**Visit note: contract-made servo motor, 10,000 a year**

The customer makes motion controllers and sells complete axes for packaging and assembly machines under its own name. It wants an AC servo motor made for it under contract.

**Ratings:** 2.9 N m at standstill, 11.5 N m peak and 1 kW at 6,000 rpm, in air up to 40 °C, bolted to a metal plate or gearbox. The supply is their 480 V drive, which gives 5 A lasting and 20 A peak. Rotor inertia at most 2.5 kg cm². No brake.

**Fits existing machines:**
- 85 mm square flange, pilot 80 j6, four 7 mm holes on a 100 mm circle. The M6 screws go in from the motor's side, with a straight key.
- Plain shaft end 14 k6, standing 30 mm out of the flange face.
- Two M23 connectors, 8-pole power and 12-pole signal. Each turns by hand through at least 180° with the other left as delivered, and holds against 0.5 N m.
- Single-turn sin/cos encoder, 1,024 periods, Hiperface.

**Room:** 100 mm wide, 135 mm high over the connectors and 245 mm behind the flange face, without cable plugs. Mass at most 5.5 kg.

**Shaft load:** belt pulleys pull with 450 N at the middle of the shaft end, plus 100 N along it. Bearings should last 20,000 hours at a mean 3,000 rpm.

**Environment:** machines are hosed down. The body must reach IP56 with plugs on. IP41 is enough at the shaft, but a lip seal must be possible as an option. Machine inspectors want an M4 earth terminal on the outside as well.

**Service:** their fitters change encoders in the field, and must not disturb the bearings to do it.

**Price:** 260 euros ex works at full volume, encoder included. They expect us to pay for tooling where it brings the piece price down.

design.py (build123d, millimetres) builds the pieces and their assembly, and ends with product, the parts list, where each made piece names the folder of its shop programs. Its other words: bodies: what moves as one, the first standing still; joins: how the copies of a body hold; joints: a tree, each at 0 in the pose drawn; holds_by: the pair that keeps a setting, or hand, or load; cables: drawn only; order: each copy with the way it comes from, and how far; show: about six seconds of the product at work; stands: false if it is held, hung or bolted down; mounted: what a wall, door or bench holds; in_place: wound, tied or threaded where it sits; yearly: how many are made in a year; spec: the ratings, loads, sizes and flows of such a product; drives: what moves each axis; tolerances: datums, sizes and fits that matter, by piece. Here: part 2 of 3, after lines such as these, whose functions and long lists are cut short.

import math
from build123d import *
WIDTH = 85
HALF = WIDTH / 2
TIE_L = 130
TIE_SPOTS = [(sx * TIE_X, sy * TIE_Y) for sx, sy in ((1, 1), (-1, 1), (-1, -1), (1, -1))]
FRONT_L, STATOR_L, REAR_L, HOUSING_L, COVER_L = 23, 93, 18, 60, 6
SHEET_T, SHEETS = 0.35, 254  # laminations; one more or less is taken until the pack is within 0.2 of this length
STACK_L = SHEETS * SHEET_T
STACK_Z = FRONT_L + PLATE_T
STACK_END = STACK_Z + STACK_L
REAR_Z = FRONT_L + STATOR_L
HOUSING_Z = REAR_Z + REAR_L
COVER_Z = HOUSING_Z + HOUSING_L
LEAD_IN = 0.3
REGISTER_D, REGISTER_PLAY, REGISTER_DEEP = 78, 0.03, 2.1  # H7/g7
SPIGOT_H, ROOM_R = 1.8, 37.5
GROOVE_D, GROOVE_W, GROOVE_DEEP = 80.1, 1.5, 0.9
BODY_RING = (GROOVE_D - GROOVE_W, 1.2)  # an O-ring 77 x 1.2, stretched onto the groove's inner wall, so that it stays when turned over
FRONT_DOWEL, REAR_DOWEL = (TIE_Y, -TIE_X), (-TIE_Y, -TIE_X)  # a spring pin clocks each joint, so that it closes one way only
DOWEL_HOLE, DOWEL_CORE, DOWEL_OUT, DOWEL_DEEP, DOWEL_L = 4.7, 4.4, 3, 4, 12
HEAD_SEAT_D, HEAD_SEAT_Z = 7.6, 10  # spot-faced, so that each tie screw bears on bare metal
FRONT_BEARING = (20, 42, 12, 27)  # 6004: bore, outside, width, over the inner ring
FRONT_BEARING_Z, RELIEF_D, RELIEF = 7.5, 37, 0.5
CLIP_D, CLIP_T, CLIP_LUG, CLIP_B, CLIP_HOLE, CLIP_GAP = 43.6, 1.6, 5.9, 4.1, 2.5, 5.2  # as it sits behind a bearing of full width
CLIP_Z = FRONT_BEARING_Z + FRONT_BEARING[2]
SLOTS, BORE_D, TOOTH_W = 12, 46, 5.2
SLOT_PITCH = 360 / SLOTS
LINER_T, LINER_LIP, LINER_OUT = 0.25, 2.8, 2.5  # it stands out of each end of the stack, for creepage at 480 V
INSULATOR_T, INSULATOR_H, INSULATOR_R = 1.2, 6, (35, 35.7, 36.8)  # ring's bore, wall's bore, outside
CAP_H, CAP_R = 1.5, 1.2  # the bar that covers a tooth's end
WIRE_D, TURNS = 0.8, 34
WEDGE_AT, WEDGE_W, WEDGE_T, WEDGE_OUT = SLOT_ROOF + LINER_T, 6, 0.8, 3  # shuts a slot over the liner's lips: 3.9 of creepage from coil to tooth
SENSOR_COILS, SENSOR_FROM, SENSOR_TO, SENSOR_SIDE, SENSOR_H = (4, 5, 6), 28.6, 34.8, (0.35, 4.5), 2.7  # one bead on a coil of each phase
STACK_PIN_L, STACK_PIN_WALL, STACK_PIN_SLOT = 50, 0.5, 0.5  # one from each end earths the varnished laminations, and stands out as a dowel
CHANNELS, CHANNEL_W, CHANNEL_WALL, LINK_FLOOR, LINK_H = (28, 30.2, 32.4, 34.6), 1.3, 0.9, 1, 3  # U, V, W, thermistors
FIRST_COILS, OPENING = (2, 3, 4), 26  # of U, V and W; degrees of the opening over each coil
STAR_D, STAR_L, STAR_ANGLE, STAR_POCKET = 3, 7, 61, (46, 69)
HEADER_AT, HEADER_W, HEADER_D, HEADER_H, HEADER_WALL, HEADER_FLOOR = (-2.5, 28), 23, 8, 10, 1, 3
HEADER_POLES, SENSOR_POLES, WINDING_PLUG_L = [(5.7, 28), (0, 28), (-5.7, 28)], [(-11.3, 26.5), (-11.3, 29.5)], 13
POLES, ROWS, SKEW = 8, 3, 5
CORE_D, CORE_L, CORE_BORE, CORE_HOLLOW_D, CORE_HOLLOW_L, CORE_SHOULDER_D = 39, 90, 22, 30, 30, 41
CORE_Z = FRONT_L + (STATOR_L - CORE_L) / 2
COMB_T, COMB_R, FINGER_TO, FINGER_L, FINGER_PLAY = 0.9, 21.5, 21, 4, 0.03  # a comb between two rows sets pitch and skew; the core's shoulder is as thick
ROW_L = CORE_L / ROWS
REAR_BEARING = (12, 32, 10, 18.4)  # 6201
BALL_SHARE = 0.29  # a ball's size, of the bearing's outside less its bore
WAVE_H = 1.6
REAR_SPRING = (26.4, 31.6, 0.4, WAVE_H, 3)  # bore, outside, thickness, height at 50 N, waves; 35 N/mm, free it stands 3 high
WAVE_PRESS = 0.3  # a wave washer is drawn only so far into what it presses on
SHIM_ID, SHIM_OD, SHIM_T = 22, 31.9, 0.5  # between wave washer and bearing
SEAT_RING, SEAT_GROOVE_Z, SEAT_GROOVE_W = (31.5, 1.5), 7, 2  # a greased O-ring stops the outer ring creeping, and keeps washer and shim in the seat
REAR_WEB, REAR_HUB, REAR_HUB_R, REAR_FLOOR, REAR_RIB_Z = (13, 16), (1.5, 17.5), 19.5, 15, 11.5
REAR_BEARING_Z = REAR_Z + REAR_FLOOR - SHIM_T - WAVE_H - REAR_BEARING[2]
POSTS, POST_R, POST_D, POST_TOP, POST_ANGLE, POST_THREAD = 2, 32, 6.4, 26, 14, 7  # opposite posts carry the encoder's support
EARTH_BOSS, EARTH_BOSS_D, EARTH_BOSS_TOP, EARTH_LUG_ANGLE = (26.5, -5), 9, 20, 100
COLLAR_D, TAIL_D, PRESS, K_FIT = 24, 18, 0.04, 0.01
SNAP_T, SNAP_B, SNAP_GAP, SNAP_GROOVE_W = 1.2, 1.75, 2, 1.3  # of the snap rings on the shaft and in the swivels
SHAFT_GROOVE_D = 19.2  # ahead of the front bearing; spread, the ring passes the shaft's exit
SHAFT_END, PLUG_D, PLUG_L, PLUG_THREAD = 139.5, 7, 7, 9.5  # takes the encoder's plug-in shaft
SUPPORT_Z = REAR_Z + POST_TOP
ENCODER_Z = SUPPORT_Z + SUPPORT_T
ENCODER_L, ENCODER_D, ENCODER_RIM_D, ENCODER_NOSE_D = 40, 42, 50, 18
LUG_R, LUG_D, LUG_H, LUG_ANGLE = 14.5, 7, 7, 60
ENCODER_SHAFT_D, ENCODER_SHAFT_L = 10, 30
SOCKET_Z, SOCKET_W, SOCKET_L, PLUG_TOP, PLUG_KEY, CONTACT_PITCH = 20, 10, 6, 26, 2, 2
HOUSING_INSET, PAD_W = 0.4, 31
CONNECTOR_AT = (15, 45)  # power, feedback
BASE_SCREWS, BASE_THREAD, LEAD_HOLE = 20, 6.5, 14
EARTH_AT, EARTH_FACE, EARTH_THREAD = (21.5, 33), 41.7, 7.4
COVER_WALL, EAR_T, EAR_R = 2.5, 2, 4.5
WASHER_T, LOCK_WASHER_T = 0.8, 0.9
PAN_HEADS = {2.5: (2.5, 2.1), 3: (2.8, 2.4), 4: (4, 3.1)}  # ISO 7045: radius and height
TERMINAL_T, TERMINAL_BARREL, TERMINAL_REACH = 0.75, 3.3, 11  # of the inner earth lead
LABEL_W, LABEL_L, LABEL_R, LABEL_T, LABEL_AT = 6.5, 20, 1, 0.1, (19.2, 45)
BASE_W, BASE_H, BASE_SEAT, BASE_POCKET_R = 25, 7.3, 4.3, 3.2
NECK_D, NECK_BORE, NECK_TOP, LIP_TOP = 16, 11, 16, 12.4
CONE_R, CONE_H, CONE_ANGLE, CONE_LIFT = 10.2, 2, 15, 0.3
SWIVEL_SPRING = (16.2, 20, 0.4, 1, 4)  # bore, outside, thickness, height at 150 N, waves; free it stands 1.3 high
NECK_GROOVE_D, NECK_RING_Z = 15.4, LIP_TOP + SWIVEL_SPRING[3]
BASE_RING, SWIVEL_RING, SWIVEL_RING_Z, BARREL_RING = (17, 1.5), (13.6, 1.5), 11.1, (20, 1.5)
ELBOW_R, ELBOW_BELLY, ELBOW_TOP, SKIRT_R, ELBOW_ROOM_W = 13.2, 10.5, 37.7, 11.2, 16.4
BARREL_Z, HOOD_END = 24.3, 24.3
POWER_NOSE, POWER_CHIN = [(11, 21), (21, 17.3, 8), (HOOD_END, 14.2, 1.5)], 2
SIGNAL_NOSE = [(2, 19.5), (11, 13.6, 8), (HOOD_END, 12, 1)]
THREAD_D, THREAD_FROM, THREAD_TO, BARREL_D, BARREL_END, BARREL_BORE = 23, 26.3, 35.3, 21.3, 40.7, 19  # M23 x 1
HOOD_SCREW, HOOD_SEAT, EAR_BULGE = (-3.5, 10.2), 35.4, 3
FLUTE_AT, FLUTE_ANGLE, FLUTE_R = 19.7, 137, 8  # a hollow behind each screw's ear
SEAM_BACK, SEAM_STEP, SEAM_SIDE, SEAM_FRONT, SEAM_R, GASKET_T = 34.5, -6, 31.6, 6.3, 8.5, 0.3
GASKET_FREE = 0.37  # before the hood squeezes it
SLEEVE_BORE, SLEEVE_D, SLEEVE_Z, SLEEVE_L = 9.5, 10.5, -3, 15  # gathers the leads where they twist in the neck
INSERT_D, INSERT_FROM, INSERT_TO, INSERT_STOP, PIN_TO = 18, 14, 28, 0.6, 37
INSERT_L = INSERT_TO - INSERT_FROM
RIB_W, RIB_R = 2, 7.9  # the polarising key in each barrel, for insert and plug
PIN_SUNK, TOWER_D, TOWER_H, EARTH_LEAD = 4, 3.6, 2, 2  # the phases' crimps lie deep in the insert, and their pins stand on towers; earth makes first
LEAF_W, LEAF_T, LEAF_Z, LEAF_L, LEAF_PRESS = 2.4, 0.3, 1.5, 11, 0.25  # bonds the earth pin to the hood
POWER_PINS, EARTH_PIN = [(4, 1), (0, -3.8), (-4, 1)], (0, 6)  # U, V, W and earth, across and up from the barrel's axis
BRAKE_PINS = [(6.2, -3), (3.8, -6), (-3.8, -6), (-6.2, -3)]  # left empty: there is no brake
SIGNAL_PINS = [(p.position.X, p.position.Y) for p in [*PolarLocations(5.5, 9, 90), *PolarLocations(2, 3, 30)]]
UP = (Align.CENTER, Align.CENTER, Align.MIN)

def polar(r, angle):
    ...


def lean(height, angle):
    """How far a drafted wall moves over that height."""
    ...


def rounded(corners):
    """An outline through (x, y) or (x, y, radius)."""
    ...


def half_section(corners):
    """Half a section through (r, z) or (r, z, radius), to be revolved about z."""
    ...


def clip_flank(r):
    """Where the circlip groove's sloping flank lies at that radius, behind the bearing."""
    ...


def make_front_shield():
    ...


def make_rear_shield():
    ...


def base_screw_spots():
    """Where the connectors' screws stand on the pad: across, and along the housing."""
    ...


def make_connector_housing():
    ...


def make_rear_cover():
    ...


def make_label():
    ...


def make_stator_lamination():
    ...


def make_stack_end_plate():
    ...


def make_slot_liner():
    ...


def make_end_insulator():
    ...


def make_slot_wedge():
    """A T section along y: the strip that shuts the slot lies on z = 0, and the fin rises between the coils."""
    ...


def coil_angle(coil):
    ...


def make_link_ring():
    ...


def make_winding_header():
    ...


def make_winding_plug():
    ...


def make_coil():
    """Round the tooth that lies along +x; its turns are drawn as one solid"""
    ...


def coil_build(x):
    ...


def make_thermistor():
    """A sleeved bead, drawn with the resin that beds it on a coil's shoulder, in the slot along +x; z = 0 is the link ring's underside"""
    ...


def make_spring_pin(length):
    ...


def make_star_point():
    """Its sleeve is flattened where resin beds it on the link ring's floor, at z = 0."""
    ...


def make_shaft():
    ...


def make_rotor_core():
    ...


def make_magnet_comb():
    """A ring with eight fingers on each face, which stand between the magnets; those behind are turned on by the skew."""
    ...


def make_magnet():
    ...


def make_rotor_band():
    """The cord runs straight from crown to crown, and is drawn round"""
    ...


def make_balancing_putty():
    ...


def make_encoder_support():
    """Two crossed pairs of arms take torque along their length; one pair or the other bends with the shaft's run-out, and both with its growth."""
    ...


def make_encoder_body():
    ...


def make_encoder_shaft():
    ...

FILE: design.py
def make_encoder_plug():
    length, inward = PLUG_TOP - ENCODER_D / 2 + 3, (Align.CENTER, Align.MAX, Align.CENTER)
    with BuildPart() as plug:
        Box(SOCKET_W + PRESS, length, SOCKET_L + PRESS, align=inward)
        chamfer(plug.edges().group_by(Axis.Y)[0], LEAD_IN)
        with Locations((0, 0, SOCKET_L / 2)):
            Box(PLUG_KEY - 0.1, length - 1, 1.1, align=inward)
    return plug.part


# ---------------------------------------------------------------- connectors

def make_connector_base():
    neck, spigot, groove, ring = NECK_D / 2, LEAD_HOLE / 2 - 0.05, SWIVEL_RING[0] / 2, BASE_RING[0] / 2
    with BuildPart() as base:
        with BuildSketch():
            RectangleRounded(BASE_W, BASE_W, 2)
        extrude(amount=BASE_H)
        revolve(half_section([(BASE_W / 2 - 0.5, BASE_H), (BASE_W, BASE_H), (BASE_W, BASE_H - 4.5)]), Axis.Z, mode=Mode.SUBTRACT)
        revolve(half_section([
            (0, -1.5), (spigot - LEAD_IN, -1.5), (spigot, LEAD_IN - 1.5), (spigot, BASE_H), (CONE_R, BASE_H), (CONE_R - lean(CONE_H, CONE_ANGLE), BASE_H + CONE_H), (neck, BASE_H + CONE_H),
            (neck, SWIVEL_RING_Z - 1), (groove, SWIVEL_RING_Z - 1), (groove, SWIVEL_RING_Z + 1), (neck, SWIVEL_RING_Z + 1), (neck, NECK_TOP - 0.5), (neck - 0.5, NECK_TOP), (0, NECK_TOP)]), Axis.Z)
        revolve(half_section([(ring, 0), (ring + 2.1, 0), (ring + 2.1, 1.15), (ring, 1.15)]), Axis.Z, mode=Mode.SUBTRACT)
        with Locations((0, 0, NECK_RING_Z + SNAP_T - SNAP_GROOVE_W)):
            add(make_ring(NECK_GROOVE_D, BASE_W, SNAP_GROOVE_W), mode=Mode.SUBTRACT)
        Cylinder(NECK_BORE / 2, 2 * ELBOW_TOP, mode=Mode.SUBTRACT)
        with BuildSketch(Plane.XY.offset(BASE_SEAT)):
            with GridLocations(BASE_SCREWS + 2 * BASE_POCKET_R, BASE_SCREWS + 2 * BASE_POCKET_R, 2, 2):
                RectangleRounded(4 * BASE_POCKET_R, 4 * BASE_POCKET_R, BASE_POCKET_R)
        extrude(amount=BASE_H, mode=Mode.SUBTRACT)
        with GridLocations(BASE_SCREWS, BASE_SCREWS, 2, 2):
            Cylinder(3.2 / 2, BASE_H, align=UP, mode=Mode.SUBTRACT)
    return base.part


BARREL_AXIS = Axis((0, 0, BARREL_Z), (1, 0, 0))


def hood_screw_spots():
    return [(HOOD_SCREW[0], side * HOOD_SCREW[1]) for side in (-1, 1)]


def elbow_shell():
    """Elbow and hood as one hollow body, before the seam parts them."""
    belly, foot, step, bore = ELBOW_BELLY, BASE_H + CONE_LIFT, BASE_H + CONE_H + CONE_LIFT, NECK_D / 2 + 0.03
    with BuildPart() as shell:
        with BuildSketch(Plane.XY.offset(belly)):
            Circle(ELBOW_R - 0.2)
            add(rounded([(HOOD_END, -ELBOW_R), (HOOD_END, ELBOW_R), (SEAM_STEP, ELBOW_R, 2), (SEAM_STEP - EAR_BULGE, ELBOW_R - 5), (SEAM_STEP - EAR_BULGE, 5 - ELBOW_R), (SEAM_STEP, -ELBOW_R, 2)]))
        extrude(amount=ELBOW_TOP - belly)
        for level, radius in ((-1, 1.6), (0, 1)):
            fillet([e for e in shell.edges().group_by(Axis.Z)[level] if e.center().X < HOOD_END - 1], radius)
        with Locations(*[polar(FLUTE_AT, side * FLUTE_ANGLE) for side in (-1, 1)]):
            Cylinder(FLUTE_R, ELBOW_TOP, align=UP, mode=Mode.SUBTRACT)
        crest, root, plain = THREAD_D / 2, THREAD_D / 2 - 0.55, BARREL_D / 2
        # the barrel's thread is drawn as rings
        thread = [(THREAD_FROM + k + dx, r) for k in range(round(THREAD_TO - THREAD_FROM)) for dx, r in ((0, root), (0.35, crest), (0.5, crest), (0.85, root))]
        barrel = rounded([(HOOD_END - 1, 0), (HOOD_END - 1, BARREL_RING[0] / 2), (THREAD_FROM, BARREL_RING[0] / 2), *thread, (THREAD_TO, plain), (BARREL_END, plain, 0.7), (BARREL_END, 0)])
        revolve(Pos(0, 0, BARREL_Z) * barrel, BARREL_AXIS)
        revolve(half_section([(0, foot), (SKIRT_R, foot), (SKIRT_R, belly - 0.7), (FLUTE_AT - FLUTE_R - 0.05, belly), (0, belly)]), Axis.Z)
        # cone seat, the O-ring's bore and the room for spring and ring, which come in from the front
        revolve(half_section([
            (0, foot), (CONE_R - lean(CONE_LIFT, CONE_ANGLE), foot), (CONE_R - lean(step - BASE_H, CONE_ANGLE), step), (bore + 0.4, step), (bore, step + 0.7), (bore, LIP_TOP),
            (SKIRT_R - 1, LIP_TOP), (SKIRT_R - 1, NECK_TOP + 3), (0, NECK_TOP + 3)]), Axis.Z, mode=Mode.SUBTRACT)
        with Locations((0, 0, NECK_TOP)):
            Box(SEAM_FRONT + 1, 2 * SKIRT_R - 2.1, 3, align=(Align.MIN, Align.CENTER, Align.MIN), mode=Mode.SUBTRACT)
        # the way of the wires
        with BuildSketch(Plane.XY.offset(NECK_TOP)):
            Circle(SKIRT_R - 1.3)
            Rectangle(2 * ELBOW_R, ELBOW_ROOM_W, mode=Mode.INTERSECT)
        extrude(amount=SEAM_BACK - NECK_TOP, mode=Mode.SUBTRACT)
        seat = rounded([(0, 0), (0, INSERT_D / 2), (INSERT_TO, INSERT_D / 2), (INSERT_TO, INSERT_D / 2 - INSERT_STOP), (INSERT_TO + 1, INSERT_D / 2 - INSERT_STOP),
                        (INSERT_TO + 1, BARREL_BORE / 2), (BARREL_END, BARREL_BORE / 2), (BARREL_END, 0)])
        revolve(Pos(0, 0, BARREL_Z) * seat, BARREL_AXIS, mode=Mode.SUBTRACT)
        with Locations((INSERT_FROM, 0, BARREL_Z - RIB_R)):
            Box(BARREL_END - 0.5 - INSERT_FROM, RIB_W, BARREL_BORE / 2 + 0.2 - RIB_R, align=(Align.MIN, Align.CENTER, Align.MAX))
    return shell.part


def below_seam(grown=0.0):
    """What belongs to the elbow, and not to the hood."""
    seam = [(-2 * ELBOW_R, 0), (SEAM_FRONT + grown, 0), (SEAM_FRONT + grown, SEAM_SIDE + grown, SEAM_R + grown),
            (SEAM_STEP + grown, SEAM_SIDE + grown), (SEAM_STEP + grown, SEAM_BACK + grown), (-2 * ELBOW_R, SEAM_BACK + grown)]
    with BuildPart() as room:
        extrude(half_section(seam), 2 * ELBOW_R, both=True)
        Cylinder(ELBOW_R, ELBOW_BELLY, align=UP)
        Cylinder(SKIRT_R + grown, NECK_TOP - 0.5 + grown, align=UP)
    return room.part


def make_connector_elbow():
    with BuildPart() as elbow:
        add(elbow_shell())
        add(below_seam(), mode=Mode.INTERSECT)
        with Locations(*[(x, y, SEAM_SIDE) for x, y in hood_screw_spots()]):
            Hole(2.5 / 2, 6.5)  # M2.5
    return elbow.part


def make_connector_gasket():
    with BuildPart() as gasket:
        add(elbow_shell())
        add(below_seam(GASKET_FREE), mode=Mode.INTERSECT)
        add(below_seam(), mode=Mode.SUBTRACT)
        with Locations(*[(x, y, HOOD_SEAT) for x, y in hood_screw_spots()]):
            Hole(2.7 / 2, 5)
    return gasket.part


def make_hood(nose, chin=0.0):
    """nose: how the square hood runs out into the round barrel, as (x, r, radius); chin: how far it hangs below the elbow."""
    neck, nose_z = BARREL_RING[0] / 2 + 0.3 + chin, BARREL_Z - chin
    with BuildPart() as hood:
        add(elbow_shell())
        if chin:
            with BuildSketch(Plane.YZ.offset(HOOD_END)):
                with Locations((0, ELBOW_BELLY + chin / 2)):
                    RectangleRounded(2 * ELBOW_R, 3 * chin, chin)
            extrude(amount=SEAM_FRONT - HOOD_END)
        add(below_seam(GASKET_T), mode=Mode.SUBTRACT)
        beyond = [(HOOD_END, neck), (HOOD_END + 0.5, neck), (HOOD_END + 0.5, 2 * ELBOW_R), (nose[0][0], 2 * ELBOW_R)]
        revolve(Pos(0, 0, nose_z) * rounded(nose + beyond), Axis((0, 0, nose_z), (1, 0, 0)), mode=Mode.SUBTRACT)
        with BuildSketch(Plane.XY.offset(HOOD_SEAT)):
            with Locations(*[(x, y + math.copysign(2, y)) for x, y in hood_screw_spots()]):
                SlotCenterToCenter(4, 5.8, rotation=90)
        extrude(amount=ELBOW_TOP, mode=Mode.SUBTRACT)
        with Locations(*[(x, y, HOOD_SEAT) for x, y in hood_screw_spots()]):
            Hole(2.7 / 2, 5)
        # two curved slots in the lid, for a marking clip
        for start in (145, 185):
            slot = half_section([(9, ELBOW_TOP - 1.5), (10.8, ELBOW_TOP - 1.5), (10.8, ELBOW_TOP), (9, ELBOW_TOP)])
            revolve(Rot(0, 0, start) * slot, Axis.Z, 30, mode=Mode.SUBTRACT)
    return hood.part


def make_power_hood():
    return make_hood(POWER_NOSE, POWER_CHIN)


def make_signal_hood():
    return make_hood(SIGNAL_NOSE)


def insert_blank():
    """A contact carrier along z, with the groove for the barrel's key."""
    with BuildPart() as insert:
        Cylinder(INSERT_D / 2, INSERT_L, align=UP)
        chamfer(insert.edges().group_by(Axis.Z)[-1], LEAD_IN / 2)
        with Locations((0, 0.1 - RIB_R)):
            Box(RIB_W + 0.1, RIB_W, INSERT_L, align=(Align.CENTER, Align.MAX, Align.MIN), mode=Mode.SUBTRACT)
    return insert.part


def make_power_insert():
    with BuildPart() as insert:
        add(insert_blank())
        with Locations(*POWER_PINS):
            Cylinder(TOWER_D / 2, INSERT_L + TOWER_H, align=UP)
            for d, deep in ((2, INSERT_L + TOWER_H), (3, INSERT_L - 1), (3.7, PIN_SUNK + 2)):
                Cylinder(d / 2, deep, align=UP, mode=Mode.SUBTRACT)
        for spots, d in (([EARTH_PIN], 3), (BRAKE_PINS, 1.8)):
            with Locations(*spots):
                Cylinder(d / 2, INSERT_L, align=UP, mode=Mode.SUBTRACT)
        with Locations((*EARTH_PIN, LEAF_Z - 0.1)):
            Box(LEAF_W + 0.1, INSERT_D, LEAF_L + 0.2, align=(Align.CENTER, Align.MIN, Align.MIN), mode=Mode.SUBTRACT)
    return insert.part


def make_signal_insert():
    with BuildPart() as insert:
        add(insert_blank())
        with Locations(*SIGNAL_PINS):
            Cylinder(1.8 / 2, INSERT_L, align=UP, mode=Mode.SUBTRACT)
    return insert.part


def make_pin(d, barrel, collar=0.0, seat=INSERT_L, tip=PIN_TO - INSERT_FROM):
    """z = 0 is the insert's back; the crimp collar ends at collar, and the barrel at seat."""
    with BuildPart() as pin:
        revolve(half_section([
            (0, collar - 2), (barrel / 2 + 0.3, collar - 2), (barrel / 2 + 0.3, collar), (barrel / 2, collar), (barrel / 2, seat), (d / 2, seat), (d / 2, tip, 0.4 * d), (0, tip)]), Axis.Z)
    return pin.part


def make_power_pin():
    return make_pin(2, 3, PIN_SUNK + 2, INSERT_L - 1)


def make_earth_pin():
    return make_pin(2, 3, tip=PIN_TO + EARTH_LEAD - INSERT_FROM)


def make_earth_spring():
    """A bowed leaf: its ends lie on the earth pin, and its crown presses on the hood's bore."""
    foot, crown = EARTH_PIN[1] + 3 / 2, INSERT_D / 2 + LEAF_PRESS - LEAF_T
    with BuildPart() as leaf:
        with BuildSketch(Plane.YZ):
            with BuildLine():
                for lift in (0, LEAF_T):
                    ThreePointArc((foot + lift, LEAF_Z), (crown + lift, LEAF_Z + LEAF_L / 2), (foot + lift, LEAF_Z + LEAF_L))
                for z in (LEAF_Z, LEAF_Z + LEAF_L):
                    Line((foot, z), (foot + LEAF_T, z))
            make_face()
        extrude(amount=LEAF_W / 2, both=True)
    return leaf.part


def make_signal_pin():
    return make_pin(1, 1.8)


# ---------------------------------------------------------------- standard parts

def make_ring(bore, outside, thick):
    with BuildPart() as ring:
        Cylinder(outside / 2, thick, align=UP)
        Cylinder(bore / 2, thick, align=UP, mode=Mode.SUBTRACT)
    return ring.part


def make_inner_ring(bore, outside, width, shoulder):
    with BuildPart() as ring:
        add(make_ring(bore, shoulder, width))
        with Locations((0, 0, width / 2)):
            Torus((bore + outside) / 4, BALL_SHARE * (outside - bore) / 2 + 0.01, mode=Mode.SUBTRACT)  # raceway
    return ring.part


def make_outer_ring(bore, outside, width, shoulder):
    """Its two shields are part of it, and its row of balls is one ring"""
    with BuildPart() as ring:
        add(make_ring(shoulder + 0.6, outside, width))
        chamfer(ring.edges().filter_by(GeomType.CIRCLE).group_by(SortBy.RADIUS)[-1], 0.3)
        with Locations((0, 0, width / 2)):
            Torus((bore + outside) / 4, BALL_SHARE * (outside - bore) / 2)
    return ring.part


def make_o_ring(bore, cord):
    with BuildPart() as ring:
        Torus((bore + cord) / 2, cord / 2)
    return ring.part


def make_snap_ring(groove):
    """Of flat wire, without lugs."""
    with BuildPart() as ring:
        add(make_ring(groove, groove + 2 * SNAP_B, SNAP_T))
        Box(groove, SNAP_GAP, SNAP_T, align=(Align.MIN, Align.CENTER, Align.MIN), mode=Mode.SUBTRACT)
    return ring.part


def make_circlip():
    outer = CLIP_D / 2
    reach, across = outer - CLIP_LUG + CLIP_HOLE, CLIP_GAP / 2 + CLIP_HOLE
    turn = math.asin(across / reach)
    with BuildPart() as ring:
        with BuildSketch() as flat:
            Circle(outer + CLIP_B)
            with Locations((0, -0.2 * CLIP_B)):
                Circle(outer - 0.8 * CLIP_B, mode=Mode.SUBTRACT)
            with Locations(Location((0, 0, 0), (0, 0, math.degrees(turn)))):
                with Locations((-CLIP_GAP / 4, -outer)):
                    Rectangle(2 * CLIP_HOLE + CLIP_GAP / 2, 2 * CLIP_LUG)
            mirror(about=Plane.YZ)
            Circle(outer, mode=Mode.INTERSECT)
            Rectangle(CLIP_GAP, 2 * outer, align=(Align.CENTER, Align.MAX), mode=Mode.SUBTRACT)
            fillet(flat.vertices(), 0.2 * CLIP_B)
            with Locations(*[(side * across, -reach * math.cos(turn)) for side in (-1, 1)]):
                Circle(CLIP_HOLE / 2, mode=Mode.SUBTRACT)
        extrude(amount=CLIP_T)
        revolve(half_section([(outer - 2, clip_flank(outer - 2)), (outer + 1, clip_flank(outer + 1)), (outer + 1, 2 * CLIP_T)]), Axis.Z, mode=Mode.SUBTRACT)
    return ring.part


def make_wave_washer(bore, outside, thick, height, waves):
    wave = (height + WAVE_PRESS - thick) / 2
    rims = [Edge.make_spline([(*polar(d / 2, a), wave + wave * math.cos(math.radians(waves * a))) for a in range(0, 360, 5)], periodic=True) for d in (bore, outside)]
    with BuildPart() as washer:
        extrude(Face.make_surface_from_curves(*rims), amount=thick, dir=(0, 0, 1))
    return washer.part


def make_lock_washer():
    with BuildPart() as washer:
        add(make_ring(4.1, 7.6, LOCK_WASHER_T))
        with Locations(Location((3.8, 0, LOCK_WASHER_T / 2), (30, 0, 0))):
            Box(3.8, 0.3, 4 * LOCK_WASHER_T, mode=Mode.SUBTRACT)
    return washer.part


def make_ring_terminal():
    with BuildPart() as terminal:
        with BuildSketch():
            Circle(4)
            Rectangle(TERMINAL_REACH - 4, 2.8, align=(Align.MIN, Align.CENTER))
            Circle(4.3 / 2, mode=Mode.SUBTRACT)
        extrude(amount=TERMINAL_T)
        with BuildSketch(Plane.YZ.offset(TERMINAL_REACH)):
            with Locations((0, TERMINAL_BARREL / 2)):
                Circle(TERMINAL_BARREL / 2)
                Circle(TERMINAL_BARREL / 2 - TERMINAL_T, mode=Mode.SUBTRACT)
        extrude(amount=-4.8)
    return terminal.part


def make_screw(d, length, head, key=None):
    """head: its half section from the rim up; key: across the flats of its socket, else a cross recess."""
    top = head[-1][1]
    with BuildPart() as screw:
        revolve(half_section([(0, -length), (0.38 * d, -length), (d / 2, 0.12 * d - length), (d / 2, 0), *head, (0, top)]), Axis.Z)
        with BuildSketch(Plane.XY.offset(top)):
            if key:
                RegularPolygon(key / 2, 6, major_radius=False)
            else:
                Rectangle(d, 0.22 * d)
                Rectangle(0.22 * d, d)
        extrude(amount=-0.55 * top, mode=Mode.SUBTRACT)
    return screw.part


def make_cap_screw(d, length):
    rim, key = {3: (2.75, 2.5), 4: (3.5, 3)}[d]
    return make_screw(d, length, [(rim, 0), (rim, 0.9 * d), (rim - 0.1 * d, d)], key)


def make_pan_screw(d, length):
    rim, high = PAN_HEADS[d]
    return make_screw(d, length, [(rim, 0), (rim, 0.75 * high, 0.3 * high), (0.55 * rim, high)])


def make_button_screw(length):
    return make_screw(4, length, [(3.8, 0), (3.8, 0.33), (3.1, 1.5, 2), (1.6, 2.2)], 2.5)


# ---------------------------------------------------------------- places

MOTOR = Plane(origin=(0, 0, HALF), x_dir=(-1, 0, 0), z_dir=(0, 1, 0)).location
POWER_AIM, FEEDBACK_AIM = 0, 90
BASES = [Pos(0, HOUSING_Z + z, WIDTH) for z in CONNECTOR_AT]
ELBOWS = [base * Rot(0, 0, aim) for base, aim in zip(BASES, (POWER_AIM, FEEDBACK_AIM))]
INSERTS = [elbow * Plane.YZ.offset(INSERT_FROM).location * Pos(0, BARREL_Z) for elbow in ELBOWS]
STACK_MID = STACK_Z + STACK_L / 2
INSULATOR_Z = (STACK_Z - LINER_OUT, STACK_END + LINER_OUT)
LINK_Z = INSULATOR_Z[1] + INSULATOR_H
HEADER_Z = LINK_Z + LINK_H
ROW_Z = [CORE_Z + COMB_T + row * ROW_L for row in range(ROWS)]
POST_SPOTS = [polar(POST_R, POST_ANGLE + k * 360 / POSTS) for k in range(POSTS)]


def at(z, x=0, y=0, turn=0, flip=False):
    """A place on the motor, z behind the flange face."""
    return MOTOR * Pos(x, y, z) * Rot(0, 0, turn) * Rot(180 * flip, 0, 0)


STAR = at(LINK_Z + LINK_FLOOR, *polar(CHANNELS[1], STAR_ANGLE), STAR_ANGLE)
OUTER_EARTH = at(HOUSING_Z + EARTH_AT[1], EARTH_FACE, EARTH_AT[0]) * Rot(0, 90, 0)
INNER_EARTH = at(REAR_Z + EARTH_BOSS_TOP, *EARTH_BOSS, EARTH_LUG_ANGLE)
LABEL = at(HOUSING_Z + LABEL_AT[1], LABEL_AT[0], HALF - HOUSING_INSET) * Rot(-90, 0, 0)

if __name__ == "__main__":
    lamination, plate, liner, insulator, coil = make_stator_lamination(), make_stack_end_plate(), make_slot_liner(), make_end_insulator(), make_coil()
    magnet, comb, putty, body_ring = make_magnet(), make_magnet_comb(), make_balancing_putty(), make_o_ring(*BODY_RING)
    base, elbow, gasket = make_connector_base(), make_connector_elbow(), make_connector_gasket()
    swivel_spring, snap_ring = make_wave_washer(*SWIVEL_SPRING), make_snap_ring(NECK_GROOVE_D)
    base_ring, swivel_ring, barrel_ring = make_o_ring(*BASE_RING), make_o_ring(*SWIVEL_RING), make_o_ring(*BARREL_RING)
    stack_pin, wedge, thermistor, sleeve = make_spring_pin(STACK_PIN_L), make_slot_wedge(), make_thermistor(), make_ring(SLEEVE_BORE, SLEEVE_D, SLEEVE_L)
    power_pin, signal_pin, lock_washer = make_power_pin(), make_signal_pin(), make_lock_washer()
    tie_screw, cover_screw, support_screw = make_cap_screw(4, TIE_L), make_button_screw(8), make_cap_screw(3, 6)
    base_screw, hood_screw, earth_screw = make_pan_screw(3, 10), make_pan_screw(2.5, 8), make_pan_screw(4, 8)
    assembly = Compound(children=[
        at(0) * make_front_shield(),  # Front shield-1
        at(REAR_Z) * make_rear_shield(),  # Rear shield-1
        at(HOUSING_Z) * make_connector_housing(),  # Connector housing-1
        at(COVER_Z) * make_rear_cover(),  # Rear cover-1
        *[place * plate for place in (at(STACK_Z, flip=True), at(STACK_END))],  # Stack end plate
        *[at(STACK_Z + k * SHEET_T) * lamination for k in range(SHEETS)],  # Stator lamination
        *[place * stack_pin for place in (at(FRONT_L - DOWEL_OUT, *FRONT_DOWEL), at(REAR_Z + DOWEL_OUT, *REAR_DOWEL, flip=True))],  # Stack pin
        at(HOUSING_Z - DOWEL_OUT, *REAR_DOWEL) * make_spring_pin(DOWEL_L),  # Housing pin-1
        *[at(INSULATOR_Z[0], turn=k * SLOT_PITCH) * liner for k in range(SLOTS)],  # Slot liner
        *[place * insulator for place in (at(INSULATOR_Z[0], flip=True), at(INSULATOR_Z[1]))],  # End insulator
        *[at(STACK_MID, turn=coil_angle(k)) * coil for k in range(SLOTS)],  # Stator coil
        *[at(STACK_MID, turn=k * SLOT_PITCH) * Plane.YZ.offset(WEDGE_AT).location * wedge for k in range(SLOTS)],  # Slot wedge
        *[at(LINK_Z, turn=k * SLOT_PITCH) * thermistor for k in SENSOR_COILS],  # Thermistor
        at(LINK_Z) * make_link_ring(),  # Link ring-1
        STAR * make_star_point(),  # Star point-1
        at(HEADER_Z) * make_winding_header(),  # Winding header-1
        at(HEADER_Z + HEADER_FLOOR) * make_winding_plug(),  # Winding plug-1
        at(0) * make_shaft(),  # Shaft-1
        at(STACK_MID) * make_rotor_core(),  # Rotor core-1
        *[at(z, turn=k * 360 / POLES + (row - 1) * SKEW) * magnet for row, z in enumerate(ROW_Z) for k in range(POLES)],  # Rotor magnet
        *[at(z - COMB_T, turn=(row - 1) * SKEW) * comb for row, z in enumerate(ROW_Z[1:])],  # Magnet comb
        at(STACK_MID) * make_rotor_band(),  # Rotor band-1
        *[place * putty for place in (at(CORE_Z + 1, turn=70), at(CORE_Z + CORE_L - 1, turn=290, flip=True))],  # Balancing putty
        at(FRONT_BEARING_Z) * make_inner_ring(*FRONT_BEARING),  # Front bearing inner ring-1
        at(FRONT_BEARING_Z) * make_outer_ring(*FRONT_BEARING),  # Front bearing outer ring-1
        at(CLIP_Z) * make_circlip(),  # Bearing circlip-1
        at(FRONT_BEARING_Z - SNAP_T) * make_snap_ring(SHAFT_GROOVE_D),  # Shaft snap ring-1
        at(REAR_BEARING_Z) * make_inner_ring(*REAR_BEARING),  # Rear bearing inner ring-1
        at(REAR_BEARING_Z) * make_outer_ring(*REAR_BEARING),  # Rear bearing outer ring-1
        at(REAR_Z + REAR_FLOOR - WAVE_H - WAVE_PRESS / 2) * make_wave_washer(*REAR_SPRING),  # Wave washer-1
        at(REAR_BEARING_Z + REAR_BEARING[2]) * make_ring(SHIM_ID, SHIM_OD, SHIM_T),  # Shim ring-1
        at(REAR_Z + SEAT_GROOVE_Z) * make_o_ring(*SEAT_RING),  # Bearing O-ring-1
        *[at(z + way * (BODY_RING[1] / 2 - GROOVE_DEEP)) * body_ring for z, way in ((FRONT_L, 1), (REAR_Z, -1), (HOUSING_Z, 1), (COVER_Z, -1))],  # Body O-ring
        *[at(HEAD_SEAT_Z, x, y, flip=True) * tie_screw for x, y in TIE_SPOTS],  # Tie screw
        *[at(COVER_Z + EAR_T, x, y) * cover_screw for x, y in TIE_SPOTS],  # Cover screw, thread lock
        at(ENCODER_Z) * make_encoder_body(),  # Encoder body-1
        at(SHAFT_END) * make_encoder_shaft(),  # Encoder shaft-1
        at(SHAFT_END + ENCODER_SHAFT_L) * make_cap_screw(4, 45),  # Encoder screw, thread lock-1
        at(ENCODER_Z + SOCKET_Z, y=PLUG_TOP) * make_encoder_plug(),  # Encoder plug-1
        at(SUPPORT_Z) * make_encoder_support(),  # Encoder support-1
        *[at(SUPPORT_Z, *polar(LUG_R, LUG_ANGLE + 120 * k), flip=True) * support_screw for k in range(3)],  # Support screw, thread lock
        *[at(ENCODER_Z, x, y) * support_screw for x, y in POST_SPOTS],  # Support screw, thread lock
        INNER_EARTH * make_ring_terminal(),  # Earth terminal-1
        OUTER_EARTH * make_ring(4.3, 9, WASHER_T),  # Earth washer-1
        *[place * lock_washer for place in (INNER_EARTH * Pos(0, 0, TERMINAL_T), OUTER_EARTH * Pos(0, 0, WASHER_T))],  # Lock washer
        *[place * Pos(0, 0, LOCK_WASHER_T) * earth_screw for place in (INNER_EARTH * Pos(0, 0, TERMINAL_T), OUTER_EARTH * Pos(0, 0, WASHER_T))],  # Earth screw
        *[place * base for place in BASES],  # Connector base
        *[place * Pos(0, 0, 0.4) * base_ring for place in BASES],  # Base O-ring
        *[place * Pos(0, 0, SWIVEL_RING_Z) * swivel_ring for place in BASES],  # Swivel O-ring
        *[place * Pos(0, 0, LIP_TOP - WAVE_PRESS / 2) * swivel_spring for place in BASES],  # Swivel spring
        *[place * Pos(0, 0, NECK_RING_Z) * snap_ring for place in BASES],  # Swivel snap ring
        *[Pos(x, HOUSING_Z + z, WIDTH + BASE_SEAT) * base_screw for x, z in base_screw_spots()],  # Base screw, thread lock
        *[place * Pos(0, 0, SLEEVE_Z) * sleeve for place in BASES],  # Lead sleeve
        *[place * elbow for place in ELBOWS],  # Connector elbow
        *[place * gasket for place in ELBOWS],  # Connector gasket
        ELBOWS[0] * make_power_hood(),  # Power hood-1
        ELBOWS[1] * make_signal_hood(),  # Signal hood-1
        *[place * Pos(x, y, HOOD_SEAT) * hood_screw for place in ELBOWS for x, y in hood_screw_spots()],  # Hood screw
        *[place * Pos(0, 0, (HOOD_END + THREAD_FROM) / 2 - INSERT_FROM) * barrel_ring for place in INSERTS],  # Barrel O-ring
        INSERTS[0] * make_power_insert(),  # Power insert-1
        INSERTS[1] * make_signal_insert(),  # Signal insert-1
        *[INSERTS[0] * Pos(*spot) * power_pin for spot in POWER_PINS],  # Power pin
        INSERTS[0] * Pos(*EARTH_PIN) * make_earth_pin(),  # Earth pin-1
        INSERTS[0] * make_earth_spring(),  # Earth spring-1
        *[INSERTS[1] * Pos(*spot) * signal_pin for spot in SIGNAL_PINS],  # Signal pin
        LABEL * make_label(),  # Label-1
    ])

# ---------------------------------------------------------------- wiring


def way(place, point, heading, body="frame"):
    """A point of a cable, and where it heads there."""
    here = (place * Pos(*point)).position
    return [body, [round(v, 2) for v in here], [round(v, 3) for v in ((place * Pos(*point) * Pos(*heading)).position - here).normalized()]]


def round_stator(r, angle, z, along=1.0, rise=0.0):
    return way(at(z, turn=angle), (r, 0, 0), (0, along, rise))


def coil_end(coil, r, side, along, rise):
    """Where a coil's wire leaves its rear head."""
    return way(at(INSULATOR_Z[1] + CAP_H + coil_build(r), turn=coil_angle(coil)), (r, 1.3 * side, 0), (0, along, rise))


def in_channel(r, start, end, layer=0):
    """Along a channel of the link ring, from one angle to another."""
    steps = math.ceil(abs(end - start) / 25)
    return [round_stator(r, start + (end - start) * k / steps, LINK_Z + LINK_FLOOR + (layer + 0.55) * WIRE_D, math.copysign(1, end - start)) for k in range(steps + 1)]


def into_header(r, angle):
    return round_stator(r, angle, HEADER_Z, -1, 0.7)


def up_to_pin(connector, pin, spread, crimp=-2):
    """From under a connector, through its neck and round the elbow to a pin."""
    body, (across, high) = ("power elbow", "feedback elbow")[connector], pin
    neck = (-spread * high, spread * across)
    return [way(ELBOWS[connector], (*neck, -2), (0, 0, 1)), way(ELBOWS[connector], (*neck, NECK_TOP - 1 + 0.3 * high), (0, 0, 1), body),
            *[way(INSERTS[connector], (across, high, z), (0, 0, 1), body) for z in sorted({-2, crimp})]]


def cable(d, colour, through):
    return {"d": d, "finish": colour, "through": through}


PHASE_COLOURS = ["black", "brown", "grey"]
ENCODER_COLOURS = ["red", "blue", "brown", "black", "grey", "green", "white", "pink"]  # supply, ground, sine and cosine reference, data + and -, sine, cosine
WINDING_PLUG_BACK = at(HEADER_Z + HEADER_FLOOR + WINDING_PLUG_L)


def winding_cables():
    (u, v, w, _), out, wires = CHANNELS, OPENING / 2, []
    # from the header to the first coil of each phase, and on from coil to coil
    wires.append([coil_end(2, u, -1, 0, 1), round_stator(u, coil_angle(2), HEADER_Z, 0.3, 1)])
    wires.append([coil_end(3, v, -1, -1, 1), into_header(v, 92)])
    wires.append([coil_end(4, w, -1, -1, 1), *in_channel(w, coil_angle(4) - out, 109), into_header(w, 101)])
    for first, r in zip(FIRST_COILS, CHANNELS):
        for coil in range(first, first + 9, 3):
            wires.append([coil_end(coil, r, 1, 1, 1), *in_channel(r, coil_angle(coil) + out, coil_angle(coil + 3) - out), coil_end(coil + 3, r, -1, 1, -1)])
    # the three tails meet in the star point
    star = [way(STAR, (x, -STAR_L / 2, z), (0, 1, 0)) for x, z in ((-0.6, 0.9), (0, 1.7), (0.6, 0.9))]
    wires.append([coil_end(-1, u, 1, 1, 1), *in_channel(u, coil_angle(-1) + out, STAR_POCKET[0] - 1), star[0]])
    wires.append([coil_end(0, v, 1, 1, 1), *in_channel(v, coil_angle(0) + out, STAR_POCKET[0] - 3), star[1]])
    wires.append([coil_end(1, w, 0.2, 1, 1), round_stator(w - 0.2, STAR_POCKET[0] + 4, LINK_Z + LINK_FLOOR + WIRE_D, 1, 0.2), star[2]])
    return [cable(WIRE_D, "copper", through) for through in wires]


def thermistor_cables():
    """The three beads in series, from the header and back to it."""
    r = CHANNELS[3]

    def bead(coil, side, along, rise):
        return round_stator(r - 0.2, coil * SLOT_PITCH + 4 + 2 * side, LINK_Z, along, rise)

    wires = [[bead(SENSOR_COILS[0], -1, -1, 1), into_header(r - 0.4, 112)]]
    for coil in SENSOR_COILS[:-1]:
        wires.append([bead(coil, 1, 1, 1), *in_channel(r, coil * SLOT_PITCH + 12, (coil + 1) * SLOT_PITCH - 4), bead(coil + 1, -1, 1, -1)])
    wires.append([bead(SENSOR_COILS[-1], 1, -1, 1.5), *in_channel(r, SENSOR_COILS[-1] * SLOT_PITCH - 2, 121, 1.2), into_header(r - 0.4, 114)])
    return [cable(WIRE_D, "yellow plastic", through) for through in wires]


def power_cables():
    cables = [cable(1.6, colour + " plastic", [way(WINDING_PLUG_BACK, (*pole, 0), (0, 0, 1)), *up_to_pin(0, pin, 0.6, PIN_SUNK)])
              for pole, pin, colour in zip(HEADER_POLES, POWER_PINS, PHASE_COLOURS)]
    earth = [way(INNER_EARTH, (TERMINAL_REACH, 0, TERMINAL_BARREL / 2), (1, 0, 0)), round_stator(31, 48, SUPPORT_Z - 3, 1, 0.6), round_stator(31, 70, SUPPORT_Z + 7, 1, 0.2)]
    return [*cables, cable(1.6, "green plastic", [*earth, *up_to_pin(0, EARTH_PIN, 0.6)])]


def feedback_cables():
    cables, plug = [], at(ENCODER_Z + SOCKET_Z, y=PLUG_TOP)
    contacts = sorted(GridLocations(CONTACT_PITCH, CONTACT_PITCH, 4, 2), key=lambda c: (c.position.X, c.position.Y))
    pins = sorted(SIGNAL_PINS[1:9], key=lambda p: (round(p[0], 1), -p[1]))
    for contact, pin, colour in zip(contacts, pins, ENCODER_COLOURS):
        x, z = contact.position.X, contact.position.Y
        cables.append(cable(1, colour + " plastic", [way(plug, (x, 0, z), (0, 1, 0)), way(plug, (x, 6.4 - 0.9 * z, 8), (0, 0.2, 1)), *up_to_pin(1, pin, 0.7)]))
    for pole, pin in zip(SENSOR_POLES, SIGNAL_PINS[9:11]):
        along = [way(WINDING_PLUG_BACK, (*pole, 0), (0, 0, 1)), way(at(ENCODER_Z + SOCKET_Z), (pole[0] + 3, pole[1], 0), (0.2, 0.1, 1))]
        cables.append(cable(1, "yellow plastic", [*along, *up_to_pin(1, pin, 0.7)]))
    return cables


# ---------------------------------------------------------------- product


def copies(name, count, first=1):
    return [f"{name}-{k}" for k in range(first, first + count)]


def made(folder, material, finish, **more):
    return {"folder": folder, "material": material, "finish": finish, **more}


def bought(name, material, finish, grams, **more):
    return {"bought": name, "material": material, "finish": finish, "grams": grams, **more}


def o_ring(size):
    return {"bought": f"ORING {size[0]}x{size[1]}", "material": "rubber FKM", "finish": "black rubber"}


def put(names, come_from, travel, **more):
    return {"put": [names] if isinstance(names, str) else names, "from": list(come_from), "travel": travel, **more}


def connector_steps(k, barrel, contacts, insert, hood):
    back = [-v for v in barrel]

    def over_neck(name, z):
        """Through the elbow's open front, then down the neck."""
        return {"put": [name], "path": [[0, 0, NECK_TOP + 0.5 - z], [25 * v for v in barrel]]}

    return [
        {"group": f"base {k}", "steps": [{"put": [f"Connector base-{k}"]}, put(f"Base O-ring-{k}", BELOW, 5), put(f"Swivel O-ring-{k}", ABOVE, 10)]},
        put(f"@base {k}", ABOVE, 10), put(copies("Base screw, thread lock", 4, 4 * k - 3), ABOVE, 25), put(f"Lead sleeve-{k}", ABOVE, 25),
    ], [
        put(f"Connector elbow-{k}", ABOVE, 15), over_neck(f"Swivel spring-{k}", LIP_TOP), over_neck(f"Swivel snap ring-{k}", NECK_RING_Z), put(f"Connector gasket-{k}", ABOVE, 30),
        {"group": f"insert {k}", "steps": [{"put": [insert]}, *contacts]},
        {"group": f"hood {k}", "steps": [{"put": [hood]}, put(f"Barrel O-ring-{k}", barrel, 20), put(f"@insert {k}", back, 55)]},
        put(f"@hood {k}", ABOVE, 35), put(copies("Hood screw", 2, 2 * k - 1), ABOVE, 15),
    ]


def spigot_limits(z, way, position=None):
    """78 g7, and the floor of its O-ring groove, which leaves a squeeze of 17 to 32 %."""
    spigot = {"at": [0, SPIGOT_R, z + way * SPIGOT_H / 2], "size": [-0.01, 0.02], **({"position": position} if position else {})}
    return [spigot, {"at": [0, GROOVE_D / 2, z - way * GROOVE_DEEP], "place": 0.03}]


FRONT, REAR, ABOVE, BELOW, LEFT = (0, -1, 0), (0, 1, 0), (0, 0, 1), (0, 0, -1), (-1, 0, 0)
BLACK, PLATED = "#2c2c2e paint", "zinc steel"
STACK = ["Stack end plate-1", *copies("Stator lamination", SHEETS), "Stack end plate-2"]
MAGNETS, COMBS = copies("Rotor magnet", ROWS * POLES), copies("Magnet comb", ROWS - 1)
COILS, LINERS, WEDGES, BEADS = copies("Stator coil", SLOTS), copies("Slot liner", SLOTS), copies("Slot wedge", SLOTS), copies("Thermistor", len(SENSOR_COILS))
ENCODER = "sin/cos encoder, single-turn absolute, 1024 periods, Hiperface, 7 to 12 V, 80 mA, 115 C"
WINDING_CONNECTOR = "3 poles 600 V 20 A and 2 signal poles, keyed, latching"
POWER_STEPS = connector_steps(1, (1, 0, 0), [put([*copies("Power pin", 3), "Earth pin-1"], LEFT, 30), put("Earth spring-1", ABOVE, 5)], "Power insert-1", "Power hood-1")
FEEDBACK_STEPS = connector_steps(2, REAR, [put(copies("Signal pin", 12), FRONT, 30)], "Signal insert-1", "Signal hood-1")
SPIGOT_R = (REGISTER_D - REGISTER_PLAY) / 2

product = {
    "name": "AC servo motor, 85 mm flange",
    "yearly": 10000,
    "pieces": {
        "Front shield": made("front_shield", "aluminium A380", BLACK),
        "Rear shield": made("rear_shield", "aluminium A380", BLACK),
        "Connector housing": made("connector_housing", "aluminium 6063-T6", BLACK),
        "Rear cover": made("rear_cover", "aluminium A380", BLACK),
        "Stack end plate": made("stack_end_plate", "steel DC01", BLACK),
        "Stator lamination": made("stator_lamination", "electrical steel M270-35A", BLACK),  # the bonded stack is painted as a whole, on its outside only
        "Stack pin": bought("slotted spring pin ISO 13337 4.5 x 50, light duty", "spring steel", "oiled spring steel", 2.4, flexible=True),
        "Housing pin": bought("slotted spring pin ISO 13337 4.5 x 12, light duty", "spring steel", "oiled spring steel", 0.57, flexible=True),
        "Slot liner": made("slot_liner", "PET", "#efe8d0 plastic", flexible=True),  # class F polyester laminate
        "End insulator": made("end_insulator", "PA6-GF30 V0", "#d8d2bc plastic"),
        "Stator coil": bought(f"enamelled copper wire {WIRE_D}, grade 2, class F, coil of {TURNS} turns", "copper", "copper", 32.6),
        "Slot wedge": made("slot_wedge", "PA6-GF30 V0", "#d8d2bc plastic"),
        "Link ring": made("link_ring", "PA6-GF30 V0", "#d8d2bc plastic"),
        "Thermistor": bought("PTC thermistor 140 C, sleeved, one bead of a triple set DIN 44082", "epoxy", "blue plastic", 0.1),
        "Star point": bought("crimp splice 1.5 mm2 in a glass-braid sleeve", "copper", "white plastic", 0.3),
        "Winding header": bought("header, " + WINDING_CONNECTOR, "PA66", "white plastic", 2),
        "Winding plug": bought("crimp plug, " + WINDING_CONNECTOR, "PA66", "black plastic", 2.5),
        "Shaft": made("shaft", "steel C45", "bright steel"),
        "Rotor core": made("rotor_core", "structural steel S355", "bright steel"),
        "Rotor magnet": bought("NdFeB arc magnet N38UH, 14 x 2.75 x 29, crowned, 180 C", "neodymium", "nickel", 6.7),
        "Magnet comb": made("magnet_comb", "PA6-GF30 V0", "#d8d2bc plastic"),
        "Rotor band": bought("aramid cord, wound wet in epoxy", "aramid cord", "#c9a640 plastic", 4.3, flexible=True),  # flexible only until its resin is cured
        "Balancing putty": bought("filled epoxy resin for balancing", "epoxy resin", "blue plastic", 0.15),  # how much and where differs from rotor to rotor
        "Front bearing inner ring": {"bought": "BEARING 6004"},  # both bearings are 2Z C3, greased for life
        "Front bearing outer ring": {"bought": "BEARING 6004"},
        "Bearing circlip": bought("bevelled bore circlip 42 x 1.6, 15 degrees, groove 45", "spring steel", "blackened spring steel", 4.8, flexible=True),
        "Shaft snap ring": bought("flat wire snap ring for a shaft 20, 1.75 x 1.2, groove 19.2 x 1.3", "spring steel", "oiled spring steel", 1.05, flexible=True),
        "Rear bearing inner ring": {"bought": "BEARING 6201"},
        "Rear bearing outer ring": {"bought": "BEARING 6201"},
        "Wave washer": bought("wave spring washer for bearing 6201, 31.6 x 26.4 x 0.4, 50 N", "spring steel", "bright steel", 0.74, flexible=True),
        "Shim ring": bought("shim ring 22 x 32 x 0.5, steel, DIN 988", "steel", "bright steel", 1.6),
        "Bearing O-ring": o_ring(SEAT_RING),
        "Body O-ring": bought("O-ring 77 x 1.2, greased, fitted with 2 % of stretch", "rubber FKM", "black rubber", 0.52),
        "Tie screw": bought("extra-long socket cap screw M4 x 130, class 8.8, thread lock", "steel", PLATED, 13.8, threads=[
            {"male": True, "d": 4, "pitch": 0.7, "from": [0, 0, 20 - TIE_L], "to": [0, 0, -TIE_L]}]),
        "Cover screw, thread lock": {"bought": "ISO7380 M4x8"},
        "Encoder body": bought(ENCODER, "aluminium", "#1d3a52 paint", 180, threads=[
            {"male": False, "d": 3, "pitch": 0.5, "from": [*polar(LUG_R, LUG_ANGLE + 120 * k), 0], "to": [*polar(LUG_R, LUG_ANGLE + 120 * k), LUG_H]} for k in range(3)]),
        "Encoder shaft": bought(ENCODER, "stainless steel", "bright steel", 17),
        "Encoder screw, thread lock": {"bought": "ISO4762 M4x45"},
        "Encoder plug": bought("crimp plug, 8 poles, 2 mm pitch, keyed, latching", "PA66", "blue plastic", 0.7),
        "Encoder support": made("encoder_support", "stainless spring steel 301", "stainless steel"),
        "Support screw, thread lock": {"bought": "ISO4762 M3x6"},
        "Earth terminal": bought("bare crimp ring terminal M4, 0.5-1.5 mm2", "copper, tinned", "tin", 0.56),
        "Earth washer": {"bought": "ISO7089 M4"},
        "Lock washer": bought("spring lock washer M4, DIN 127 B, 4.1 x 7.6 x 0.9", "zinc steel", PLATED, 0.19),
        "Earth screw": {"bought": "ISO7045 M4x8"},
        "Connector base": bought("M23 swivel receptacle, flange base 25 x 25", "zinc die casting", PLATED, 24),
        "Base O-ring": o_ring(BASE_RING),
        "Swivel O-ring": o_ring(SWIVEL_RING),
        "Swivel spring": bought("wave spring washer 16.2 x 20 x 0.4, four waves, 150 N", "spring steel", "bright steel", 0.34, flexible=True),
        "Swivel snap ring": bought("flat wire snap ring for a shaft 16, 1.75 x 1.2, groove 15.4 x 1.3", "spring steel", "oiled spring steel", 0.85, flexible=True),
        "Base screw, thread lock": {"bought": "ISO7045 M3x10"},
        "Lead sleeve": bought("glass-braid sleeving, silicone-coated, 9.5 x 0.5, cut 15 long", "silicone", "white plastic", 0.3, flexible=True),
        "Connector elbow": bought("M23 swivel receptacle, elbow", "zinc die casting", PLATED, 30, threads=[
            {"male": False, "d": 2.5, "pitch": 0.45, "from": [x, y, SEAM_SIDE], "to": [x, y, SEAM_SIDE - 6.5]} for x, y in hood_screw_spots()]),
        "Connector gasket": bought("M23 swivel receptacle, moulded gasket", "rubber FKM", "black rubber", 0.2),
        "Power hood": bought("M23 swivel receptacle, power hood with keyed barrel M23 x 1", "zinc die casting", PLATED, 44),
        "Signal hood": bought("M23 swivel receptacle, signal hood with keyed barrel M23 x 1", "zinc die casting", PLATED, 38),
        "Hood screw": {"bought": "ISO7045 M2.5x8"},
        "Barrel O-ring": o_ring(BARREL_RING),
        "Power insert": bought("M23 power insert, 8 positions, 630 V, 30 A", "PA66", "black plastic", 4),
        "Signal insert": bought("M23 signal insert, 12 positions, 160 V, 7 A", "PA66", "white plastic", 4),
        "Power pin": bought("crimp pin contact 2 mm, 30 A", "brass", "gold", 0.85),
        "Earth pin": bought("crimp pin contact 2 mm, 30 A, leading, for protective earth", "brass", "gold", 1.25),
        "Earth spring": bought("M23 power insert, earthing leaf spring", "phosphor bronze", "tin", 0.07, flexible=True),
        "Signal pin": bought("crimp pin contact 1 mm, 7 A", "brass", "gold", 0.4),
        "Label": made("label", "PET", "white plastic"),
    },
    "bodies": {
        "frame": ["Front shield-1"],
        "rotor": ["Shaft-1", "Rotor core-1", *MAGNETS, *COMBS, "Rotor band-1", *copies("Balancing putty", 2), "Front bearing inner ring-1", "Shaft snap ring-1", "Rear bearing inner ring-1",
                  "Encoder shaft-1", "Encoder screw, thread lock-1"],
        "power elbow": ["Connector elbow-1", "Connector gasket-1", "Power hood-1", *copies("Hood screw", 2), "Barrel O-ring-1", "Power insert-1", *copies("Power pin", 3), "Earth pin-1", "Earth spring-1"],
        "feedback elbow": ["Connector elbow-2", "Connector gasket-2", "Signal hood-1", *copies("Hood screw", 2, 3), "Barrel O-ring-2", "Signal insert-1", *copies("Signal pin", 12)],
    },
    "joins": [
        *[[a, b, "glue"] for a, b in zip(STACK, STACK[1:])],  # bonding varnish, baked under pressure
        ["Stack pin-1", STACK[0], "press"], ["Stack pin-2", STACK[-1], "press"],  # and in every lamination that they pass
        ["Housing pin-1", "Connector housing-1", "press"], ["Bearing circlip-1", "Front shield-1", "snap"],
        *[[a, b, "glue"] for a, b in [*zip(LINERS, COILS), *zip(WEDGES, LINERS)]],  # impregnating resin
        *[[coil, "End insulator-2", "glue"] for coil in COILS],
        ["End insulator-1", STACK[1], "glue"], ["End insulator-2", STACK[-2], "glue"], *[[bead, COILS[k], "glue"] for bead, k in zip(BEADS, SENSOR_COILS)],
        ["Link ring-1", "End insulator-2", "glue"], ["Star point-1", "Link ring-1", "glue"], ["Winding header-1", "Link ring-1", "glue"],
        ["Rotor core-1", "Shaft-1", "press"], ["Front bearing inner ring-1", "Shaft-1", "press"], ["Rear bearing inner ring-1", "Shaft-1", "press"],
        *[[part, "Rotor core-1", "glue"] for part in MAGNETS + COMBS], ["Rotor band-1", MAGNETS[POLES], "glue"],  # its resin bonds the band to every magnet
        *[[putty, "Rotor core-1", "glue"] for putty in copies("Balancing putty", 2)],
        # plugs, inserts and pins latch as they are sold; their barbs aren't drawn
        ["Winding plug-1", "Winding header-1", "press"], ["Encoder plug-1", "Encoder body-1", "press"], ["Power insert-1", "Power hood-1", "press"], ["Signal insert-1", "Signal hood-1", "press"],
        *[[pin, "Power insert-1", "press"] for pin in [*copies("Power pin", 3), "Earth pin-1"]], *[[pin, "Signal insert-1", "press"] for pin in copies("Signal pin", 12)],
        ["Label-1", "Connector housing-1", "glue"],
    ],
    "joints": [
        {"name": "shaft", "type": "hinge", "on": "frame", "moves": "rotor", "at": [0, FRONT_BEARING_Z, HALF], "axis": list(FRONT)},
        # each elbow turns by hand until it meets the other
        {"name": "power connector", "type": "hinge", "on": "frame", "moves": "power elbow", "at": list(BASES[0].position), "axis": list(ABOVE), "range": [-206, 26],
         "holds_by": ["Swivel spring-1", "Connector elbow-1"]},
        {"name": "feedback connector", "type": "hinge", "on": "frame", "moves": "feedback elbow", "at": list(BASES[1].position), "axis": list(ABOVE), "range": [-97, 110],
         "holds_by": ["Swivel spring-2", "Connector elbow-2"]},
    ],
    "drives": [{"joint": "shaft", "by": ["Stator coil-1", "Rotor core-1"], "rated": 2.9, "peak": 11.5, "speed": 36000, "brake": False}],  # all coils, and the core's magnets
    # With the magnets at 100 C: 47 V a 1,000 rpm and 0.79 N m/A; the stator's iron begins to saturate at the peak
    # Losses: 59 W in the copper at standstill; at 6,000 rpm and 1 kW, 18 W in the copper and 40 W in the iron
    # Supply, all from the drive, which also limits the current and does the emergency stop:
    # power connector: U, V, W of 480 V at most, 3.7 A lasting and 17 A at peak, on leads of 0.75 mm2 to the winding's plug; from its header to coils 3, 4 and 5, four coils a phase in series, then the star point
    # power connector: protective earth on the leading pin; by the leaf spring to the hood, and by the lead to the ring terminal on the rear shield
    # earth goes on over the body's joint faces, which are turned after painting, the stack pins, the bare pad and each swivel's sprung cone to all outer metal
    # feedback connector: 8 V, 80 mA, RS-485, sine and cosine on eight wires to the encoder's plug; two wires to the winding's plug, for the three thermistors in series
    # the welds that join the coils' ends in the channels aren't drawn, the earth lead is green and yellow, and the cables' screens end on the connectors' shells
    "cables": [*winding_cables(), *thermistor_cables(), *power_cables(), *feedback_cables()],
    "order": [
        {"put": ["Front shield-1"]},
        put(["Front bearing outer ring-1", "Front bearing inner ring-1"], REAR, 25), put("Bearing circlip-1", REAR, 10), put("Body O-ring-1", REAR, 5),
        {"group": "rotor", "steps": [
            {"put": ["Shaft-1"]}, put("Rotor core-1", REAR, 120),
            put(MAGNETS[:POLES], REAR, 100),  # the magnets are laid on from the side, and magnetised after banding
            *[step for row in range(1, ROWS) for step in (put(COMBS[row - 1], REAR, 100), put(MAGNETS[row * POLES:(row + 1) * POLES], REAR, 100))],
            {"put": ["Rotor band-1"], "in_place": "wound"}, {"put": copies("Balancing putty", 2), "in_place": "poured"},
            put(["Rear bearing inner ring-1", "Rear bearing outer ring-1"], REAR, 25)]},
        put("@rotor", REAR, 60),  # pressed in while a sleeve through the shaft's exit backs the inner ring
        put("Shaft snap ring-1", FRONT, 45),
        {"group": "stator", "steps": [
            {"put": [STACK[0]]}, *[put(sheet, REAR, 5) for sheet in STACK[1:]],  # then baked and painted; faced and bored at both ends on a mandrel in its bore
            put("Stack pin-1", FRONT, 55), put("Stack pin-2", REAR, 55),
            put(LINERS, REAR, 100), put("End insulator-1", FRONT, 10), put("End insulator-2", REAR, 10),
            {"put": COILS, "in_place": "wound"}, put(WEDGES, REAR, 110), put(BEADS, REAR, 10),
            put("Link ring-1", REAR, 10), put("Star point-1", REAR, 10), put("Winding header-1", REAR, 10)]},
        put("@stator", REAR, 130),  # on a guide, since the magnets pull sideways
        {"group": "rear shield", "steps": [
            {"put": ["Rear shield-1"]}, put("Wave washer-1", FRONT, 20), put("Shim ring-1", FRONT, 20), put("Bearing O-ring-1", FRONT, 15), put("Body O-ring-2", FRONT, 5), put("Body O-ring-3", REAR, 15)]},
        put("@rear shield", REAR, 30),
        # the housing is wired on the bench: each connector's leads hang inside it, and end in the two plugs and the ring terminal
        {"group": "housing", "steps": [{"put": ["Connector housing-1"]}, put("Housing pin-1", FRONT, 15), *POWER_STEPS[0], *FEEDBACK_STEPS[0], *POWER_STEPS[1], *FEEDBACK_STEPS[1]]},
        put("@housing", REAR, 15), put(copies("Tie screw", 4), FRONT, 150),  # crosswise, to 2 N m
        put("Winding plug-1", REAR, 70), put("Earth terminal-1", REAR, 65), put("Lock washer-1", REAR, 65), put("Earth screw-1", REAR, 70),
        {"group": "encoder", "steps": [{"put": ["Encoder body-1", "Encoder shaft-1"]}, put("Encoder support-1", FRONT, 15), put(copies("Support screw, thread lock", 3), FRONT, 15)]},
        put("@encoder", REAR, 70), put("Encoder screw, thread lock-1", REAR, 75), put(copies("Support screw, thread lock", POSTS, 4), REAR, 65),  # these last, so that the support is fixed where the shaft holds it
        {"put": ["Encoder plug-1"], "path": [[0, 0, 7.5], [0, 40, 0]]},
        {"group": "cover", "steps": [{"put": ["Rear cover-1"]}, put("Body O-ring-4", FRONT, 5)]},
        put("@cover", REAR, 10), put(copies("Cover screw, thread lock", 4), REAR, 15),
        put("Earth washer-1", LEFT, 10), put("Lock washer-2", LEFT, 10), put("Earth screw-2", LEFT, 15), put("Label-1", ABOVE, 10),
    ],
    "show": [
        {"move": {"shaft": 720}, "seconds": 1.5, "steady": True}, {"move": {"shaft": -360}, "seconds": 1.5},
        {"move": {"feedback connector": -90}, "seconds": 0.8}, {"move": {"feedback connector": 0}, "seconds": 0.6},
        {"move": {"power connector": -120}, "seconds": 0.8}, {"move": {"power connector": 0, "shaft": 0}, "seconds": 0.8},
    ],
